We want to add one-handed poultry shears to our kitchen range, for home cooks who joint and butterfly their own birds. One hand holds the chicken and the other, usually wet and greasy, does all the cutting. A comfortable squeeze is about 200 N at the middle of the grip, and a small bone takes about 600 N to cut, up to 10 mm thick. They should also slit at least 50 mm of loose, slippery skin in one stroke without folding it. After each cut they open again by themselves, pushing back with no more than 10 N at the hand. Fully open, they shouldn't measure more than 110 mm across the middle of the grip. The hand mustn't slide forward onto the blades.

They live in a drawer tray with a slot 280 mm long and 70 mm wide, so they have to stay shut there, and the thumb of the hand that holds them should free them. Keep them under 280 g. Someone will squeeze with 400 N on a bone that won't give, and nothing may stay bent afterwards. They get washed and left wet, so no rust and nowhere that can't be rinsed. The owner should be able to take up wear with household tools. I'd also like room for our mark, at least 12 mm across, that won't rub off.

Plan on 50,000 a year. We're a cutlery works with our own presses, grinders and moulding machines. Assembly is bench work with hand tools, and I don't want people sorting pieces to find ones that match. Any milling has to be done with stock cutters.

**Design reasoning**

**Getting 600 N out of one hand**

The bone sets the layout. If the middle of the hand is 100 mm behind a plain pivot and the bone sits halfway along the edge, 60 mm ahead, 200 N becomes only 200 × 100/60 = 333 N. To reach 600 N there, the hand would have to sit 180 mm back. With 98 mm of jaw and half a palm behind the hand, say 45 mm, that makes 323 mm, and the slot is 280 mm long. A compound linkage would fit, but it adds joints that fill with fat.

So I keep one pivot and bring the bone closer to it. The lower jaw gets a notch behind a hook. A 10 mm bone lying in the hook's hollow has its centre about 30 mm from the pivot, which gives 200 × 100/30 = 667 N. Beyond the notch, about 58 mm of edge remains for skin.

The opening angle is squeezed from both sides. At 30° the gap between the hook and the upper edge is a little under 10 mm, so the largest bone won't go in. At 45° the grips are about 114 mm apart. I take 35°: a 13 mm mouth and 99 mm across the grips.

**Blades that stay in touch**

Flat jaws part at the tips with the least play at the pivot, and skin folds into the gap. I therefore bow each inner face inward, from nothing near the pivot to 0.2 mm at the point, so that the jaws spring apart and press where the edges cross. I estimate 8 to 12 N there, still to be tested.

The notch makes trouble here. As the jaws close, the crossing point jumps over it and lands on the hook, where the two bows already overlap by about 0.05 mm. The hook's inner face gets an 8° lead-in, so the other edge rides up instead of striking it.

The front edge has a wide 26° bevel, 5.7 mm across, for a slim jaw, and a 55° facet that stands up to bone. The rear edge has the same 55° and 34 small gullets, 2 mm apart and 0.4 mm deep, that keep skin from sliding forward.

Both blades are 1.4116 stainless at 54 HRC, blanked from 4.4 mm strip and ground to 4 mm. 420 gets as hard but rusts sooner: chromium plus 3.3 times molybdenum, which tells how well a stainless steel resists pitting, can be as low as 12% in it, against 14 + 3.3 × 0.5 = 15.7% here. At this volume a blanking die pays. The jaws are blanked blunt and their points are ground. Grooves and holes are cut while the steel is soft.

**A pivot set at the bench**

With bowed jaws the end play has to be about 0.01 mm. A rivet can't be reset by the owner. A shoulder screw that seats would need the blade and shoulder to match: two lengths ground to ±0.02 mm each already scatter by ±0.04 mm, and sorting is ruled out. So the shoulder is 3.7 mm long in a 4 mm blade and never seats. The M6 thread sets the play, 3.6° of turn for 0.01 mm, and a thin nut behind locks it. That leaves 0.3 mm to take up wear, with a screwdriver and a 10 mm spanner.

The worst load is 400 N on a bone at the heel of the edge, 20 mm out: 2000 N on the bone and 2400 N on the pivot. Acting 3.15 mm from the first thread in the rear blade, it bends the thread's root to 2400 × 3.15/10.7 = 710 MPa. The screw is 17-4PH stainless, aged at 480 °C, which yields at 1170 MPa or more and rusts less than hardened 420.

**Opening by itself**

A spring between the handles is simple, but it sits where skin and fat catch. I put a torsion coil round the pivot, in a ring groove in each inner face. Each groove is 2.85 mm deep, so the coil has 5.7 mm of height. Round wire of the same stiffness would be 2 mm thick, and 3.5 turns would stand about 9 mm high. Flat 301 wire, 2 mm radially by 1.2 mm axially, stands 5.5 mm. Its rate is 190,000 × 0.8/171 = 890 N mm per radian. Wound up 50° when shut, it gives about 770 N mm, or 7.7 N at the hand; open, 230 N mm is left. The 3 mm grooves suit a stock cutter.

Opening ends when a bought 3 mm grooved pin in the rear blade reaches the end of its track in the front blade. Closing ends where the heads of the two handles meet.

**Staying shut in the drawer**

Left free, the spring would hold the shears at least 99 mm wide, and the slot is 70 mm. A loop at the handle ends is out of the thumb's reach, so the latch goes near the pivot. It is a 1.5 mm steel plate on its own screw, and its nose props the front blade's heel. The spring presses on it with 770/12.7 = 61 N, aimed at the latch's own axis, so it isn't pushed out. A slight squeeze closes the jaws up to 0.8° further and unloads the nose; the thumb then pushes a plastic button aside. The latch's tail is cranked up to pass over the handles, and a bought curved washer gives the friction that keeps it where the thumb leaves it.

The same squeeze pushes the edges further across each other. With slimmer points each edge would come up to about 1.6 mm past the other blade's back and could cut a finger. Both backs are therefore about 2 mm deeper there, and still cover the edges by 0.4 mm. The front point reaches 1.9 mm past the rear one, so both end in a flat up to 0.8 mm high instead of an edge. The price is slightly broader points.

**Grips**

Solid steel grips of 13 × 12 × 110 mm weigh 132 g each, so the pair would nearly use up the 280 g before any blade. Screwed-on scales leave seams. I mould glass-filled polypropylene straight over steel tangs. The tangs follow the grips' outline with 2.4 mm of plastic at the sides, and are cranked towards the middle of the 12 mm thickness. Holes in the tangs key the plastic. Polypropylene doesn't bond to bare steel, so the tangs are first coated with a food-safe primer of modified polypropylene, and go into the mould hot, though well below the blades' temper, so that it melts into the grip and seals the seam. Two mould pins hold each tang and retract before the melt freezes, so the backs are closed. There are no finger loops, so the whole hand can squeeze; a guard on the lower grip stops the forefinger.

The mark gets a 14 mm polished steel disc on the upper handle, its knurled stem pressed into the tang. A bead of food-safe silicone under the disc keeps water out.

**Putting them together**

The tangs are primed, the handles are moulded onto finished blades, the emblem is pressed in on its silicone and the button is staked to the latch. The rear half lies face up and takes the stop pin, grease and spring. The front half goes on wide open, catches the spring's leg, and is turned until its track drops over the pin. Then come the pivot screw and nut, set until the edges bite and the spring still opens the jaws. The washer, latch and latch screw go on last, with thread locker.

**Check against the brief**

- Slot: met, 254 × 60 mm shut.
- Mass: met, about 235 g.
- Bone: the 13 mm mouth takes a 10 mm bone, but the 600 N isn't shown yet. Of the 667 N the spring takes up to 770/30 = 26 N, which leaves about 40 N for friction. The drag at the pivot and between the jaws has to be worked out, then proved by test; if it takes more, the notch must move closer to the pivot.
- Skin: 58 mm of edge for 50 mm of skin, so the length is met; clean cutting is to be tested. The lead-in leaves a gap of about 0.06 mm at the hook, running out over the first 6 mm, and thin skin may fold there. That would still leave 52 mm, but the lead-in would have to be ground shallower.
- Open width: met, 99 mm of the 110 mm allowed, though that is a long reach for a small hand.
- Return push: met, 7.7 N against 10 N. Opening fully against the drag of the bowed jaws is to be tested.
- 400 N squeeze: met for the steel by calculation, to be proved by test. The rear shank, 10.3 mm wide at its narrowest, sees 400 × 70/71 = 395 MPa. The front jaw at the notch sees about 340 MPa with the bone at the tip. Close to the rear point I estimate 700 MPa at most. The blades yield at about 1400 MPa, so shank and notch would hold even if their rounded corners doubled the stress. Squeezed shut on nothing, the plastic heads take 400 × 100/45 = 890 N; the pressure where they meet has to be worked out before release, and tested.
- Thumb release and hand guard: provided, to be tried with greasy hands.
- Washing: every metal piece is stainless, the blades and latch 1.4116 and the two screws 17-4PH, though hardened steel can still spot if it is left wet. The spring's chamber is hidden and drains only with the jaws open. Water would creep under the emblem and along the tangs, but for the silicone and the primer, which have to last through many hot washes. Rust, rinsing and both seals are to be tested, and until they pass, rust and rinsing count as missed. The spring's chamber has no holes of its own, only two gaps: with the jaws open, the pin's track reaches 12.4 × sin 57.8° + 1.7 = 12.2 mm below the pivot, where the rear blade ends at 10.4 mm, and the slot for the spring's front leg reaches 10.5 × sin 71° + 1.5 = 11.4 mm above it, where the blade ends at 9.8 mm. Water can run in at one gap and out at the other; whether it takes the fat along is part of the rinsing test. If it doesn't, the chamber needs holes through the blades.
- Wear: met, 0.3 mm with two household tools.
- Mark: met for room, 14 mm against 12 mm; the mark itself isn't drawn yet, so that it won't rub off isn't shown. It has to be cut or stamped into the steel, not printed on it.

Two more points remain open. Forcing the handles apart while latched loads the small latch with 100/12.7 = 7.9 N for each newton at the grip; what its screw and nose can bear has to be worked out, and needs a test. The timing of the mould's retracting pins has to be proved on the first shots.

design.py (build123d, millimetres) builds the pieces and their assembly, and ends with product, the parts list, where each made piece names the folder of its shop programs. Its other words: bodies: what moves as one, the first standing still; joins: how the copies of a body hold; joints: a tree, each at 0 in the pose drawn; after: joints that move first; holds_by: the pair that keeps a setting, or hand, or load; flexible: thin and springy; stops: copies that meet at the end of a range; springs: their two ends; order: each copy with the way it comes from, and how far; show: about six seconds of the product at work; stands: false if it is held, hung or bolted down; set: formed after fitting; yearly: how many are made in a year; spec: the ratings, loads, sizes and flows of such a product.

FILE: design.py
"""Poultry shears, 254 mm, latched shut. The pivot is the origin, and the blades meet on z = 0."""
import math

from build123d import *


# Handles. Outlines are corners (x, y, radius), clockwise.
UPPER_HANDLE = [
    (20, 18.5, 9.5), (35.5, 31.5, 11), (47, 29.5, 28), (75, 37, 185), (106.5, 41.5, 95), (142, 31.5, 70), (156.5, 19.5, 10),
    (162, 3, 4.5), (133.5, 23.5, 60), (107.5, 28, 70), (78, 24.5, 140), (54.5, 15, 17), (50, 8.3, 5), (35, 4.7, 15), (21.5, 4.4, 9)]
LOWER_HANDLE = [
    (26.8, -10, 6), (34.1, 4, 6.5), (61.5, 10, 240), (97.5, 12, 95), (134, 3.5, 100), (159, -15.5, 4.5),
    (152, -22, 5), (127, -6.5, 90), (96.5, 1.5, 70), (69, -4, 38), (52, -20, 13), (31.5, -16.1, 9.5)]
HANDLE_EDGE_R = 4
HANDLE_T, DRAFT = 12, 1
COVER = 2.4  # plastic beside the tangs, which follow the handles
KEYS, KEY_D = [(40, -6.5), (50, -6.5)], 2.5  # holes that key the lower handle to its tang
CRANK, TANG_Z = (55, 82), -0.3  # the tangs are cranked into the grips' middle, a little nearer the back
UPPER_SUPPORTS, LOWER_SUPPORTS = [(90, 32.5), (139, 25.2)], [(90, 5.5), (138, -7.2)]  # key holes in which the mould's pins hold the tangs
SUPPORT_D = 4  # the pins retract before the melt freezes, so the handles' backs are closed and flush

# Blades as blanked, from the tang round to the tang. The edges and points are ground out of the full jaws.
BLADE_T, STOCK = 4, 0.1  # as ground, and the least that the wheel takes off a face
FRONT_BLADE = [
    (26, 7.3, 6), (9.5, -6.4, 2), (11.3, -10, 2), (10.4, -12.1, 1),  # shank and heel
    (2, -12.1, 100), (-23, -9.3, 300), (-50, -4.6, 140), (-79.5, 6.2, 100),  # back
    (-99.5, 19, 2.5), (-95, 27, 2.5), (-75, 17, 60), (-37.2, 12.1, 2.5),  # jaw
    (-32.3, 3.4, 5), (-25.5, 2.4, 10), (26, 19.8, 10)]  # bone notch and shank
REAR_BLADE = [
    (36, -14.5, 8), (31, -11.3, 6), (8, -11.3, 60),  # shank
    (-13.5, -10, 6), (-18, 0.5, 2.5), (-59, 0.5, 130), (-99.5, 14, 2.5), (-98, 23.2, 2.5),  # jaw
    (-66, 15.4, 170), (-7, 14.1, 28), (7, 8.3, 15), (15, 2.3, 15), (32, -1.5, 6), (38, 2, 8)]  # back and shank
SET, SET_SPAN = 0.2, (-5, -96)  # each jaw bows inward by so much, and is drawn unsprung: the edges press with 8 to 12 N where they cross

# Cutting edges and points: lines and arcs, with the steel on their left.
FRONT_EDGE, FRONT_POINT = [(-28.5, 9.7), (-67, 14.7), (-101, 21.9)], [[(-91, 20.1), (-101, 20.1)], [(-96.4, 23), (-96.4, 15)]]
REAR_EDGE, REAR_POINT = [(-99, 20.9), (-60, 4), (-20, 1.3)], [[(-94.5, 23), (-94.5, 10)]]
BEVEL_ANGLE, BEVEL_FOOT, FACET_ANGLE = 26, 0.8, 55
POINT_FOOT = 0.6  # the points end square up to this height, so they are blunt
LEAD_IN, LEAD_ANGLE = [(-33, 9), (-46, 12)], 8  # a ramp on the inner face of the notch's hook, up which the rear teeth ride onto the set
TEETH, TOOTH_PITCH, TOOTH_R, TOOTH_DEPTH = 34, 2, 1.2, 0.4  # the rear edge is serrated from the heel on, and holds what the front edge cuts

# Emblem.
EMBLEM_AT = (39.2, 18.1)
EMBLEM_D, EMBLEM_RIM, EMBLEM_H = 14, 1.5, 1.9
EMBLEM_SINK, EMBLEM_ROOM = 1.1, 0.2  # depth of its recess, and play in the plastic
EMBLEM_BORE, EMBLEM_GRIP, EMBLEM_STEM_L = 6, 0.04, 4.5  # its stem is pressed into the tang, where its soft knurl crushes
RIM_R = 0.4  # of all domed heads

# Pivot.
PIVOT_HEAD_D, PIVOT_RIM, PIVOT_HEAD_H = 11, 1, 3.2
PIVOT_SLOT, PIVOT_SLOT_ANGLE = (1.6, 1.8), 42  # width and depth
PIVOT_BORE, PIVOT_PLAY = 8, 0.04
END_PLAY, TAKE_UP = 0.01, 0.3  # the shoulder is so much shorter than the blade is thick: the screw sets the end play, and the nut locks it
PIVOT_M, PIVOT_PITCH, PIVOT_NECK, PIVOT_L = 6, 1, 5.35, 12.5  # M6
RELIEF_D, RELIEF_DEPTH = 6.4, 1.2  # in the rear blade, for the thread's run-out
HEAD_ROOT, BORE_CSK = 0.3, 8.8  # cone under the screw's head, and the bore's countersink that clears it
NUT_AF, NUT_H = 10, 3  # ISO 4035 M6

# Spring and stops, between the blades.
WIRE_W, WIRE_T, COIL_R, COIL_PITCH, COIL_TURNS = 2, 1.2, 7.8, 1.22, 3.5  # flat wire, wound on edge
LEG_L, LEG_ANGLE, WIND_UP = 7.5, -98, 50  # wound up so many degrees when shut, to 770 N mm; 230 are left when open
GROOVE_R, GROOVE_W, GROOVE_DEPTH, GROOVE_CORNER = 7.8, 3, 2.85, 0.2
OPENING, OVERTRAVEL = 35, 0.8  # a squeeze past the latched pose frees the latch's nose
PIN_D, PIN_L, PIN_PROUD, PIN_END = 3, 6, 1.5, 0.3  # solid grooved pin DIN 1473 as the opening stop
PIN_R, PIN_ANGLE, TRACK_W, TRACK_DEPTH = 12.4, 202, 3.4, 1.95  # its place and its track

# Latch: flat, about its screw, with x square to the two bends of its step.
LATCH_AT, LATCH_ANGLE, LATCH_T = (19.3, -4.5), -23, 1.5
LATCH_FLAT = [(-7.3, -7.2, 1.5), (-2.4, 3.8, 4), (12.5, 7.5, 6), (26.8, 18.9, 5.7), (33.4, 8.1, 5.7), (14.5, -2.6, 10), (-1.3, -8.8, 6)]
STEP_AT, STEP_ANGLE, STEP_R, STEP_RISE, BEND_K = 3.4, 65, 2.25, 7.3, 0.43
LATCH_SEAT, LATCH_FREE, LATCH_SWING = -11, 42, 49  # seated past centre, released, and against the front blade's shank
LATCH_HEAD_D, LATCH_RIM, LATCH_HEAD_H = 6, 0.6, 1.8
LATCH_SLOT, LATCH_SLOT_ANGLE = (1, 1), 56
LATCH_BORE, LATCH_PLAY, LATCH_LIFT = 4, 0.1, 0.2
LATCH_M, LATCH_PITCH, LATCH_NECK = 3, 0.5, 2.4  # M3
WASHER_BORE, WASHER_D, WASHER_T = 4.3, 8, 0.5  # DIN 137 A spring washer under the latch
SEAT_D, SEAT_DEPTH = 8.2, 0.5
BUTTON_AT = (25.2, 10.2)
BUTTON_D, BUTTON_RIM, BUTTON_H = 10, 0.6, 2.4
BUTTON_HOLE, BUTTON_STEM_D, BUTTON_CSK = 3.2, 3, 4.8

STRIP_T = BLADE_T + SET + 2 * STOCK
SET_R = (SET_SPAN[0] - SET_SPAN[1]) ** 2 / (2 * SET)
EMBLEM_STEM_R = (EMBLEM_BORE + EMBLEM_GRIP) / 2
PIN_AT = Vector(PIN_R, 0).rotate(Axis.Z, PIN_ANGLE)
TRACK_ENDS = (PIN_ANGLE - OPENING + math.degrees((TRACK_W - PIN_D) / 2 / PIN_R), PIN_ANGLE + OVERTRAVEL)
BEND_L = math.radians(STEP_ANGLE) * (STEP_R + BEND_K * LATCH_T)
RAMP_L = (STEP_RISE - (2 * STEP_R + LATCH_T) * (1 - math.cos(math.radians(STEP_ANGLE)))) / math.sin(math.radians(STEP_ANGLE))
BENDS = [(STEP_AT, STEP_ANGLE), (STEP_AT + BEND_L + RAMP_L, -STEP_ANGLE)]
UP, DOWN = (Align.CENTER, Align.CENTER, Align.MIN), (Align.CENTER, Align.CENTER, Align.MAX)


def outline(corners):
    with BuildSketch() as sketch:
        with BuildLine():
            FilletPolyline([c[:2] for c in corners[::-1]], radius=[c[2] for c in corners[::-1]], close=True)
        make_face()
    return sketch.sketch


def inset(corners, by):
    """The corners of an outline that lies evenly inside the given one."""
    points, inner = [Vector(c[:2]) for c in corners], []
    for k, corner in enumerate(corners):
        u, v = (points[k] - points[k - 1]).normalized(), (points[(k + 1) % len(points)] - points[k]).normalized()
        at = points[k] + (u + v).rotate(Axis.Z, -90) * by / (1 + u.dot(v))
        inner.append((at.X, at.Y, corner[2] + math.copysign(by, u.cross(v).Z)))
    return inner


def front_corners():
    return FRONT_BLADE + inset(UPPER_HANDLE, COVER)[1:-1]


def rear_corners():
    return REAR_BLADE + inset(LOWER_HANDLE, COVER)[2:-1]


def bow(x):
    """How far a jaw's inner face stands over the shear plane."""
    return (x - SET_SPAN[0]) ** 2 / (2 * SET_R)


def crank(side):
    """How far a tang is cranked along z. side is 1 for the blade above the shear plane, -1 for the one below."""
    return TANG_Z - side * (BLADE_T - SET) / 2


def plate(corners, side):
    """A blade before its edges: the bowed jaw, the flat hub and shank, and the cranked tang, which is not ground."""
    (start, end), tip, tail = CRANK, -105, 165
    inner, outer = -side * (SET + STOCK), side * (BLADE_T + STOCK)
    with BuildPart() as part:
        with BuildSketch(Plane.XZ):
            with BuildLine():
                jaw = TangentArc((SET_SPAN[0], 0), (tip, -side * bow(tip)), tangent=(-1, 0))
                Polyline(jaw @ 1, (tip, side * BLADE_T), (start, side * BLADE_T), (start, outer), (end, outer + crank(side)), (tail, outer + crank(side)),
                         (tail, inner + crank(side)), (end, inner + crank(side)), (start, inner), (start, 0), jaw @ 0)
            make_face()
        extrude(amount=50, both=True)
        extrude(outline(corners), STRIP_T, both=True, mode=Mode.INTERSECT)
    return part.part


def edge_line(points):
    return Wire(Edge.make_three_point_arc(*points) if len(points) == 3 else Edge.make_line(*points))


def bevel(path, side, angle, foot=0):
    """What the wheel takes off along an edge: a slope that rises from the foot, and the stock beyond it."""
    slope, low, high, beyond = math.tan(math.radians(angle)), -0.5, BLADE_T + 0.5, 8
    toe = (low - foot) / slope
    points = [(toe - beyond, low), (toe, low), ((high - foot) / slope, high), (toe - beyond, high)]
    inward = (path % 0).rotate(Axis.Z, 90)
    return Solid.sweep(Face(Wire.make_polygon([path @ 0 + inward * u + Vector(0, 0, side * z) for u, z in points])), path)


def gullets():
    """Centres of the scallops between the teeth."""
    edge = edge_line(REAR_EDGE)
    spots = [1 - k * TOOTH_PITCH / edge.length for k in range(TEETH)]
    return [edge @ t - (edge % t).rotate(Axis.Z, 90) * (TOOTH_R - TOOTH_DEPTH) for t in spots]


def on_leg(side, off, along):
    """A point beside the spring's upper (1) or lower (-1) leg: off from the pivot where the leg leaves the coil, and along it."""
    return Vector(off, -side * along, 0).rotate(Axis.Z, LEG_ANGLE - 360 * COIL_TURNS * (side > 0))


def leg_slot(side):
    """Centre line of the slot whose outer wall a leg of the spring bears on."""
    off = COIL_R + WIRE_W / 2 - GROOVE_W / 2
    return [on_leg(side, off, along) for along in (math.sqrt(GROOVE_R**2 - off**2), LEG_L)]


def pocket(sketch, depth):
    with BuildPart() as cut:
        extrude(sketch, depth, dir=(0, 0, 1))
        fillet(cut.edges().group_by(Axis.Z)[-1 if depth > 0 else 0], GROOVE_CORNER)
    return cut.part


def groove(side):
    """The spring's ring and leg slot in an inner face."""
    start, end = leg_slot(side)
    with BuildSketch() as ring:
        Circle(GROOVE_R + GROOVE_W / 2)
        Circle(GROOVE_R - GROOVE_W / 2, mode=Mode.SUBTRACT)
        SlotCenterPoint((start + end) / 2, end, GROOVE_W)
    return pocket(ring.sketch, side * GROOVE_DEPTH)


def track():
    """The stop pin's track, and a drain into it from the ring. With the jaws open, its end and the leg slot lie bare at the back, so water rinses through."""
    with BuildSketch() as arc:
        SlotArc(Edge.make_circle(PIN_R, start_angle=TRACK_ENDS[0], end_angle=TRACK_ENDS[1]), TRACK_W)
    with BuildSketch() as drain:
        with PolarLocations((GROOVE_R + PIN_R) / 2, 1, TRACK_ENDS[1]):
            Rectangle(PIN_R - GROOVE_R, GROOVE_W)
    return [pocket(sketch, TRACK_DEPTH) for sketch in (arc.sketch, drain.sketch)]


def make_front_blade():
    with BuildPart() as blade:
        add(plate(front_corners(), 1))
        with Locations((0, 0, BLADE_T)):
            CounterSinkHole(PIVOT_BORE / 2, BORE_CSK / 2, counter_sink_angle=90)
        with Locations(EMBLEM_AT):
            Hole(EMBLEM_BORE / 2)
        with Locations(UPPER_SUPPORTS):
            Hole(KEY_D / 2)
        add([groove(1), *track()], mode=Mode.SUBTRACT)
        add(bevel(edge_line(FRONT_EDGE), 1, BEVEL_ANGLE, BEVEL_FOOT), mode=Mode.SUBTRACT)
        add(bevel(edge_line(FRONT_EDGE), 1, FACET_ANGLE), mode=Mode.SUBTRACT)
        for line in FRONT_POINT:
            add(bevel(edge_line(line), 1, FACET_ANGLE, POINT_FOOT), mode=Mode.SUBTRACT)
            add(bevel(edge_line(line), 1, 90), mode=Mode.SUBTRACT)
        add(bevel(edge_line(LEAD_IN), -1, LEAD_ANGLE), mode=Mode.SUBTRACT)
    return blade.part


def make_rear_blade():
    flare = 1 / math.tan(math.radians(FACET_ANGLE))
    with BuildPart() as blade:
        add(plate(rear_corners(), -1))
        CounterBoreHole(PIVOT_M / 2, RELIEF_D / 2, RELIEF_DEPTH)
        with Locations(LATCH_AT):
            CounterBoreHole(LATCH_M / 2, SEAT_D / 2, SEAT_DEPTH)
        with Locations(PIN_AT):
            Hole(PIN_D / 2)
        with Locations(KEYS + LOWER_SUPPORTS):
            Hole(KEY_D / 2)
        add(groove(-1), mode=Mode.SUBTRACT)
        add(bevel(edge_line(REAR_EDGE), -1, FACET_ANGLE), mode=Mode.SUBTRACT)
        for line in REAR_POINT:
            add(bevel(edge_line(line), -1, FACET_ANGLE, POINT_FOOT), mode=Mode.SUBTRACT)
            add(bevel(edge_line(line), -1, 90), mode=Mode.SUBTRACT)
        with Locations([(at.X, at.Y, SET) for at in gullets()]):
            Cone(TOOTH_R + (STRIP_T - SET) * flare, TOOTH_R - SET * flare, STRIP_T, align=DOWN, mode=Mode.SUBTRACT)
    return blade.part


def grip(corners):
    """A handle's outer form, drafted both ways from the shear plane."""
    with BuildPart() as form:
        extrude(outline(corners), HANDLE_T / 2)
        draft(form.faces().filter_by(Plane.XY, reverse=True), Plane.XY, DRAFT)
        fillet(form.faces().sort_by(Axis.Z)[-1].edges(), HANDLE_EDGE_R)
        mirror(about=Plane.XY)
    return form.part


def upper_form():
    """With the emblem's recess, and the core pin that plugs the tang's bore."""
    with BuildPart() as form:
        add(grip(UPPER_HANDLE))
        with Locations((*EMBLEM_AT, HANDLE_T / 2)):
            CounterBoreHole(EMBLEM_STEM_R + EMBLEM_ROOM, EMBLEM_D / 2 + EMBLEM_ROOM, EMBLEM_SINK, HANDLE_T / 2 - BLADE_T)
            Cylinder(EMBLEM_BORE / 2, HANDLE_T / 2, align=DOWN, mode=Mode.SUBTRACT)
    return form.part


def make_upper_handle():
    with BuildPart() as handle:
        add(upper_form())
        add(make_front_blade(), mode=Mode.SUBTRACT)
    return handle.part


def make_lower_handle():
    with BuildPart() as handle:
        add(grip(LOWER_HANDLE))
        add(make_rear_blade(), mode=Mode.SUBTRACT)
    return handle.part


def dome(d, rim, height):
    """Half the section of a domed head: rim, rounded corner and crown."""
    rise = height - rim
    with BuildLine() as line:
        Line((d / 2, 0), (d / 2, rim))
        RadiusArc((d / 2, rim), (0, height), -(d**2 / 4 + rise**2) / (2 * rise))
        fillet(line.vertices().sort_by(Axis.Y)[1], RIM_R)
    return line.wire()


def domed(d, rim, height, shank):
    """A domed head that stands on z = 0, and a shank of (radius, z) points below it."""
    crown = dome(d, rim, height)
    with BuildPart() as part:
        with BuildSketch(Plane.XZ):
            with BuildLine():
                Polyline((0, height), (0, shank[-1][1]), *shank[::-1], (d / 2, 0))
                add(crown)
            make_face()
        revolve(axis=Axis.Z)
    return part.part


def screw_shank(shoulder_d, shoulder_l, neck_d, m, pitch, length, root=0):
    """A shoulder, one pitch of plain neck, and the thread with its chamfer."""
    run_out, lead = -shoulder_l - pitch, 0.4 * pitch
    cone = [(shoulder_d / 2 + root, 0)] if root else []
    return [*cone, (shoulder_d / 2, -root), (shoulder_d / 2, -shoulder_l), (neck_d / 2, -shoulder_l), (neck_d / 2, run_out),
            (m / 2, run_out), (m / 2, lead - length), (m / 2 - lead, -length)]


EMBLEM_STEM = [(EMBLEM_STEM_R, 0), (EMBLEM_STEM_R, 0.4 - EMBLEM_STEM_L), (EMBLEM_STEM_R - 0.4, -EMBLEM_STEM_L)]
PIVOT_SHANK = screw_shank(PIVOT_BORE - PIVOT_PLAY, BLADE_T - TAKE_UP, PIVOT_NECK, PIVOT_M, PIVOT_PITCH, PIVOT_L, HEAD_ROOT)
LATCH_SHANK = screw_shank(LATCH_BORE - LATCH_PLAY, LATCH_T + LATCH_LIFT + SEAT_DEPTH, LATCH_NECK, LATCH_M, LATCH_PITCH, LATCH_T + LATCH_LIFT + BLADE_T)


def slotted_screw(d, rim, height, slot, shank):
    with BuildPart() as screw:
        add(domed(d, rim, height, shank))
        with Locations((0, 0, height)):
            Box(d + 1, *slot, align=DOWN, mode=Mode.SUBTRACT)
    return screw.part


def make_pivot_screw():
    return slotted_screw(PIVOT_HEAD_D, PIVOT_RIM, PIVOT_HEAD_H, PIVOT_SLOT, PIVOT_SHANK)


def make_latch_screw():
    return slotted_screw(LATCH_HEAD_D, LATCH_RIM, LATCH_HEAD_H, LATCH_SLOT, LATCH_SHANK)


def make_emblem():
    return domed(EMBLEM_D, EMBLEM_RIM, EMBLEM_H, EMBLEM_STEM)


def make_button():
    """As staked: the end of the stem fills the latch's countersink."""
    r = BUTTON_STEM_D / 2
    return domed(BUTTON_D, BUTTON_RIM, BUTTON_H, [(r, 0), (r, BUTTON_CSK / 2 - r - LATCH_T), (BUTTON_CSK / 2, -LATCH_T)])


def folded(x):
    """Where the latch's section at x of the flat lies after bending."""
    place, done = Location(), 0
    for start, angle in BENDS:
        if x > start:
            part, centre = min(x - start, BEND_L), Pos(Z=LATCH_T + STEP_R if angle > 0 else -STEP_R)
            place, done = place * Pos(X=start - done) * centre * Rot(Y=-angle * part / BEND_L) * centre.inverse(), start + part
    return place * Pos(X=-done)


def make_latch():
    """The flat blank's three lands, joined by the two bends of the step."""
    flat = extrude(outline(LATCH_FLAT), LATCH_T)
    (first, _), (second, _) = BENDS
    lands = [folded(a) * (flat & Pos((a + b) / 2) * Box(b - a, 80, 10)) for a, b in ((-20, first), (first + BEND_L, second), (second + BEND_L, 50))]
    bends = [loft([folded(x) * section(flat, Plane.YZ.offset(x)) for x in (start + BEND_L * k / 4 for k in range(5))]) for start, _ in BENDS]
    with BuildPart() as latch:
        add(lands + bends)
        Hole(LATCH_BORE / 2)
        with Locations(folded(BUTTON_AT[0]) * Pos(BUTTON_AT) * Rot(X=180)):
            CounterSinkHole(BUTTON_HOLE / 2, BUTTON_CSK / 2, counter_sink_angle=90)
    return latch.part


def make_spring():
    """Left-handed, so that closing winds it tighter. The legs lie opposite each other, so their forces leave the coil centred."""
    height = COIL_PITCH * COIL_TURNS
    with BuildPart() as spring:
        with BuildSketch(Plane.XZ):
            with Locations((COIL_R, -height / 2)):
                Rectangle(WIRE_W, WIRE_T)
        sweep(path=Edge.make_helix(COIL_PITCH, height, COIL_R, center=(0, 0, -height / 2), lefthand=True), is_frenet=True)
        extrude(spring.faces().filter_by(Plane.XZ), LEG_L, dir=(0, 1, 0))
    return spring.part


def make_lock_nut():
    with BuildPart() as nut:
        Cylinder(NUT_AF / math.sqrt(3), NUT_H, align=UP)
        chamfer(nut.edges().filter_by(GeomType.CIRCLE), 0.6)
        with BuildSketch():
            RegularPolygon(NUT_AF / 2, 6, major_radius=False)
        extrude(amount=NUT_H, mode=Mode.INTERSECT)
        Hole(PIVOT_M / 2)
    return nut.part


def make_stop_pin():
    with BuildPart() as pin:
        Cylinder(PIN_D / 2, PIN_L, align=DOWN)
        chamfer(pin.edges().filter_by(GeomType.CIRCLE), PIN_END)
    return pin.part


def make_spring_washer():
    """One bow, pressed down to the gap between its seat and the latch."""
    r, bow = WASHER_D / 2, SEAT_DEPTH + LATCH_LIFT - WASHER_T
    with BuildPart() as washer:
        with BuildSketch(Plane.XZ):
            with BuildLine():
                for z in (0, WASHER_T):
                    ThreePointArc((-r - 0.1, z), (0, z + bow), (r + 0.1, z))
                for x in (-r - 0.1, r + 0.1):
                    Line((x, 0), (x, WASHER_T))
            make_face()
        extrude(amount=WASHER_D, both=True)
        Cylinder(r, WASHER_D, mode=Mode.INTERSECT)
        Hole(WASHER_BORE / 2)
    return washer.part


LEVEL = PIVOT_L - BLADE_T - END_PLAY  # of the shear plane above the floor
PIVOT = Pos(Z=LEVEL)
LATCH = PIVOT * Pos(*LATCH_AT, LATCH_LIFT)
LEG_TIPS = [on_leg(side, COIL_R, LEG_L) + Vector(0, 0, LEVEL + side * COIL_PITCH * COIL_TURNS / 2) for side in (-1, 1)]

if __name__ == "__main__":
    assembly = Compound(children=[
        PIVOT * make_rear_blade(),  # Rear blade-1
        PIVOT * make_lower_handle(),  # Lower handle-1
        PIVOT * make_front_blade(),  # Front blade-1
        PIVOT * make_upper_handle(),  # Upper handle-1
        PIVOT * Pos(*EMBLEM_AT, HANDLE_T / 2 - EMBLEM_SINK) * make_emblem(),  # Emblem-1
        PIVOT * Rot(Z=LEG_ANGLE) * make_spring(),  # Spring-1
        PIVOT * Pos(PIN_AT.X, PIN_AT.Y, PIN_PROUD) * make_stop_pin(),  # Stop pin-1
        PIVOT * Pos(Z=BLADE_T + END_PLAY) * Rot(Z=PIVOT_SLOT_ANGLE) * make_pivot_screw(),  # Pivot screw-1
        PIVOT * Pos(Z=-BLADE_T - NUT_H) * make_lock_nut(),  # Lock nut-1
        PIVOT * Pos(*LATCH_AT, -SEAT_DEPTH) * make_spring_washer(),  # Spring washer-1
        LATCH * Rot(Z=LATCH_ANGLE) * make_latch(),  # Latch-1
        LATCH * Rot(Z=LATCH_ANGLE) * folded(BUTTON_AT[0]) * Pos(*BUTTON_AT, LATCH_T) * make_button(),  # Button-1
        LATCH * Pos(Z=LATCH_T) * Rot(Z=LATCH_SLOT_ANGLE) * make_latch_screw(),  # Latch screw-1
    ])


def thread(male, d, pitch, top, bottom, at=(0, 0)):
    return {"male": male, "d": d, "pitch": pitch, "from": [*at, top], "to": [*at, bottom]}


product = {
    "name": "Poultry shears",
    "yearly": 50000,

    "pieces": {
        "Front blade": {"folder": "front_blade", "material": "stainless steel 1.4116", "finish": "brushed stainless steel"},
        "Rear blade": {"folder": "rear_blade", "material": "stainless steel 1.4116", "finish": "brushed stainless steel",
                       "threads": [thread(False, PIVOT_M, PIVOT_PITCH, -RELIEF_DEPTH, -BLADE_T), thread(False, LATCH_M, LATCH_PITCH, -SEAT_DEPTH, -BLADE_T, LATCH_AT)]},
        "Upper handle": {"folder": "upper_handle", "material": "PP-GF30", "finish": "black plastic"},
        "Lower handle": {"folder": "lower_handle", "material": "PP-GF30", "finish": "black plastic"},
        "Emblem": {"folder": "emblem", "material": "stainless steel 304", "finish": "polished stainless steel"},
        "Spring": {"folder": "spring", "material": "stainless spring steel 301", "finish": "stainless steel", "flexible": True},
        "Pivot screw": {"folder": "pivot_screw", "material": "stainless steel 17-4PH", "finish": "polished stainless steel",
                        "threads": [thread(True, PIVOT_M, PIVOT_PITCH, PIVOT_SHANK[-3][1], -PIVOT_L)]},
        "Latch screw": {"folder": "latch_screw", "material": "stainless steel 17-4PH", "finish": "polished stainless steel",
                        "threads": [thread(True, LATCH_M, LATCH_PITCH, LATCH_SHANK[-3][1], LATCH_SHANK[-1][1])]},
        "Latch": {"folder": "latch", "material": "stainless steel 1.4116", "finish": "stainless steel"},
        "Button": {"folder": "button", "material": "PP", "finish": "black plastic", "set": True},
        "Lock nut": {"bought": "ISO4035 M6", "material": "stainless steel 304", "finish": "stainless steel"},
        "Stop pin": {"bought": "grooved pin DIN 1473 3 x 6, solid, stainless", "material": "stainless steel 303", "finish": "stainless steel", "grams": 0.3},
        "Spring washer": {"bought": "curved spring washer DIN137 A 4.3 x 8 x 0.5, for M4, stainless", "material": "stainless spring steel 301",
                          "finish": "stainless steel", "grams": 0.14, "flexible": True},
    },
    "bodies": {"rear half": ["Rear blade-1"], "front half": ["Front blade-1", "Upper handle-1", "Emblem-1"], "latch": ["Latch-1", "Button-1"]},
    "joins": [["Upper handle-1", "Front blade-1", "overmould"], ["Lower handle-1", "Rear blade-1", "overmould"],
              ["Emblem-1", "Front blade-1", "press"], ["Stop pin-1", "Rear blade-1", "press"], ["Button-1", "Latch-1", "stake"],
              ["Latch screw-1", "Rear blade-1", "glue"]],  # food-grade thread locker in the thread
    "joints": [
        {"name": "jaws", "type": "hinge", "on": "rear half", "moves": "front half", "at": [0, 0, LEVEL], "axis": [0, 0, 1],
         "range": [-OVERTRAVEL, OPENING], "after": {"latch": LATCH_FREE}},
        {"name": "latch", "type": "hinge", "on": "rear half", "moves": "latch", "at": [*LATCH_AT, LEVEL], "axis": [0, 0, 1],
         "range": [LATCH_SEAT, LATCH_SWING], "holds_by": ["Spring washer-1", "Latch-1"]}],
    "stops": [{"joint": "jaws", "at": -OVERTRAVEL, "between": ["Upper handle-1", "Lower handle-1"]},
              {"joint": "jaws", "at": OPENING, "between": ["Front blade-1", "Stop pin-1"]},
              {"joint": "latch", "at": LATCH_SEAT, "between": ["Latch-1", "Front blade-1"]},
              {"joint": "latch", "at": LATCH_SWING, "between": ["Latch-1", "Front blade-1"]}],
    "springs": [{"copy": "Spring-1", "from": ["rear half", LEG_TIPS[0]], "to": ["front half", LEG_TIPS[1]]}],
    "order": [
        {"put": ["Rear blade-1"]},
        {"put": ["Lower handle-1"], "from": [1, 0, 0], "travel": 130},  # moulded round the tang, not slid on
        {"put": ["Stop pin-1"], "from": [0, 0, 1], "travel": 10},
        {"put": ["Spring-1"], "from": [0, 0, 1], "travel": 10},
        {"group": "front half", "steps": [
            {"put": ["Front blade-1"]},
            {"put": ["Upper handle-1"], "from": [1, 0, 0], "travel": 140},  # moulded round the tang, not slid on
            {"put": ["Emblem-1"], "from": [0, 0, 1], "travel": 10}]},
        {"put": ["@front half"], "from": [0, 0, 1], "travel": 20},  # laid wide open on the slack spring's leg, and turned until its track drops over the pin
        {"put": ["Pivot screw-1"], "from": [0, 0, 1], "travel": 15},
        {"put": ["Lock nut-1"], "from": [0, 0, -1], "travel": 10},
        {"put": ["Spring washer-1"], "from": [0, 0, 1], "travel": 10},
        {"group": "latch", "steps": [{"put": ["Latch-1"]}, {"put": ["Button-1"], "from": [0, 0, 1], "travel": 5}]},
        {"put": ["@latch"], "from": [0, 0, 1], "travel": 15},
        {"put": ["Latch screw-1"], "from": [0, 0, 1], "travel": 15}],
    "spec": {"size": [254, 60, None], "grams": 235,
             "loads": [{"joint": "jaws", "newtons": 400}]},  # a hard squeeze
    "stands": False,  # a hand tool
    "show": [
        {"move": {"jaws": -OVERTRAVEL}, "seconds": 0.3}, {"move": {"latch": LATCH_FREE}, "seconds": 0.8},
        {"move": {"jaws": OPENING}, "seconds": 1}, {"move": {"jaws": -OVERTRAVEL}, "seconds": 1},
        {"move": {"jaws": OPENING}, "seconds": 0.9}, {"move": {"jaws": -OVERTRAVEL}, "seconds": 1},
        {"move": {"latch": 0}, "seconds": 0.8}, {"move": {"jaws": 0}, "seconds": 0.2}],
}
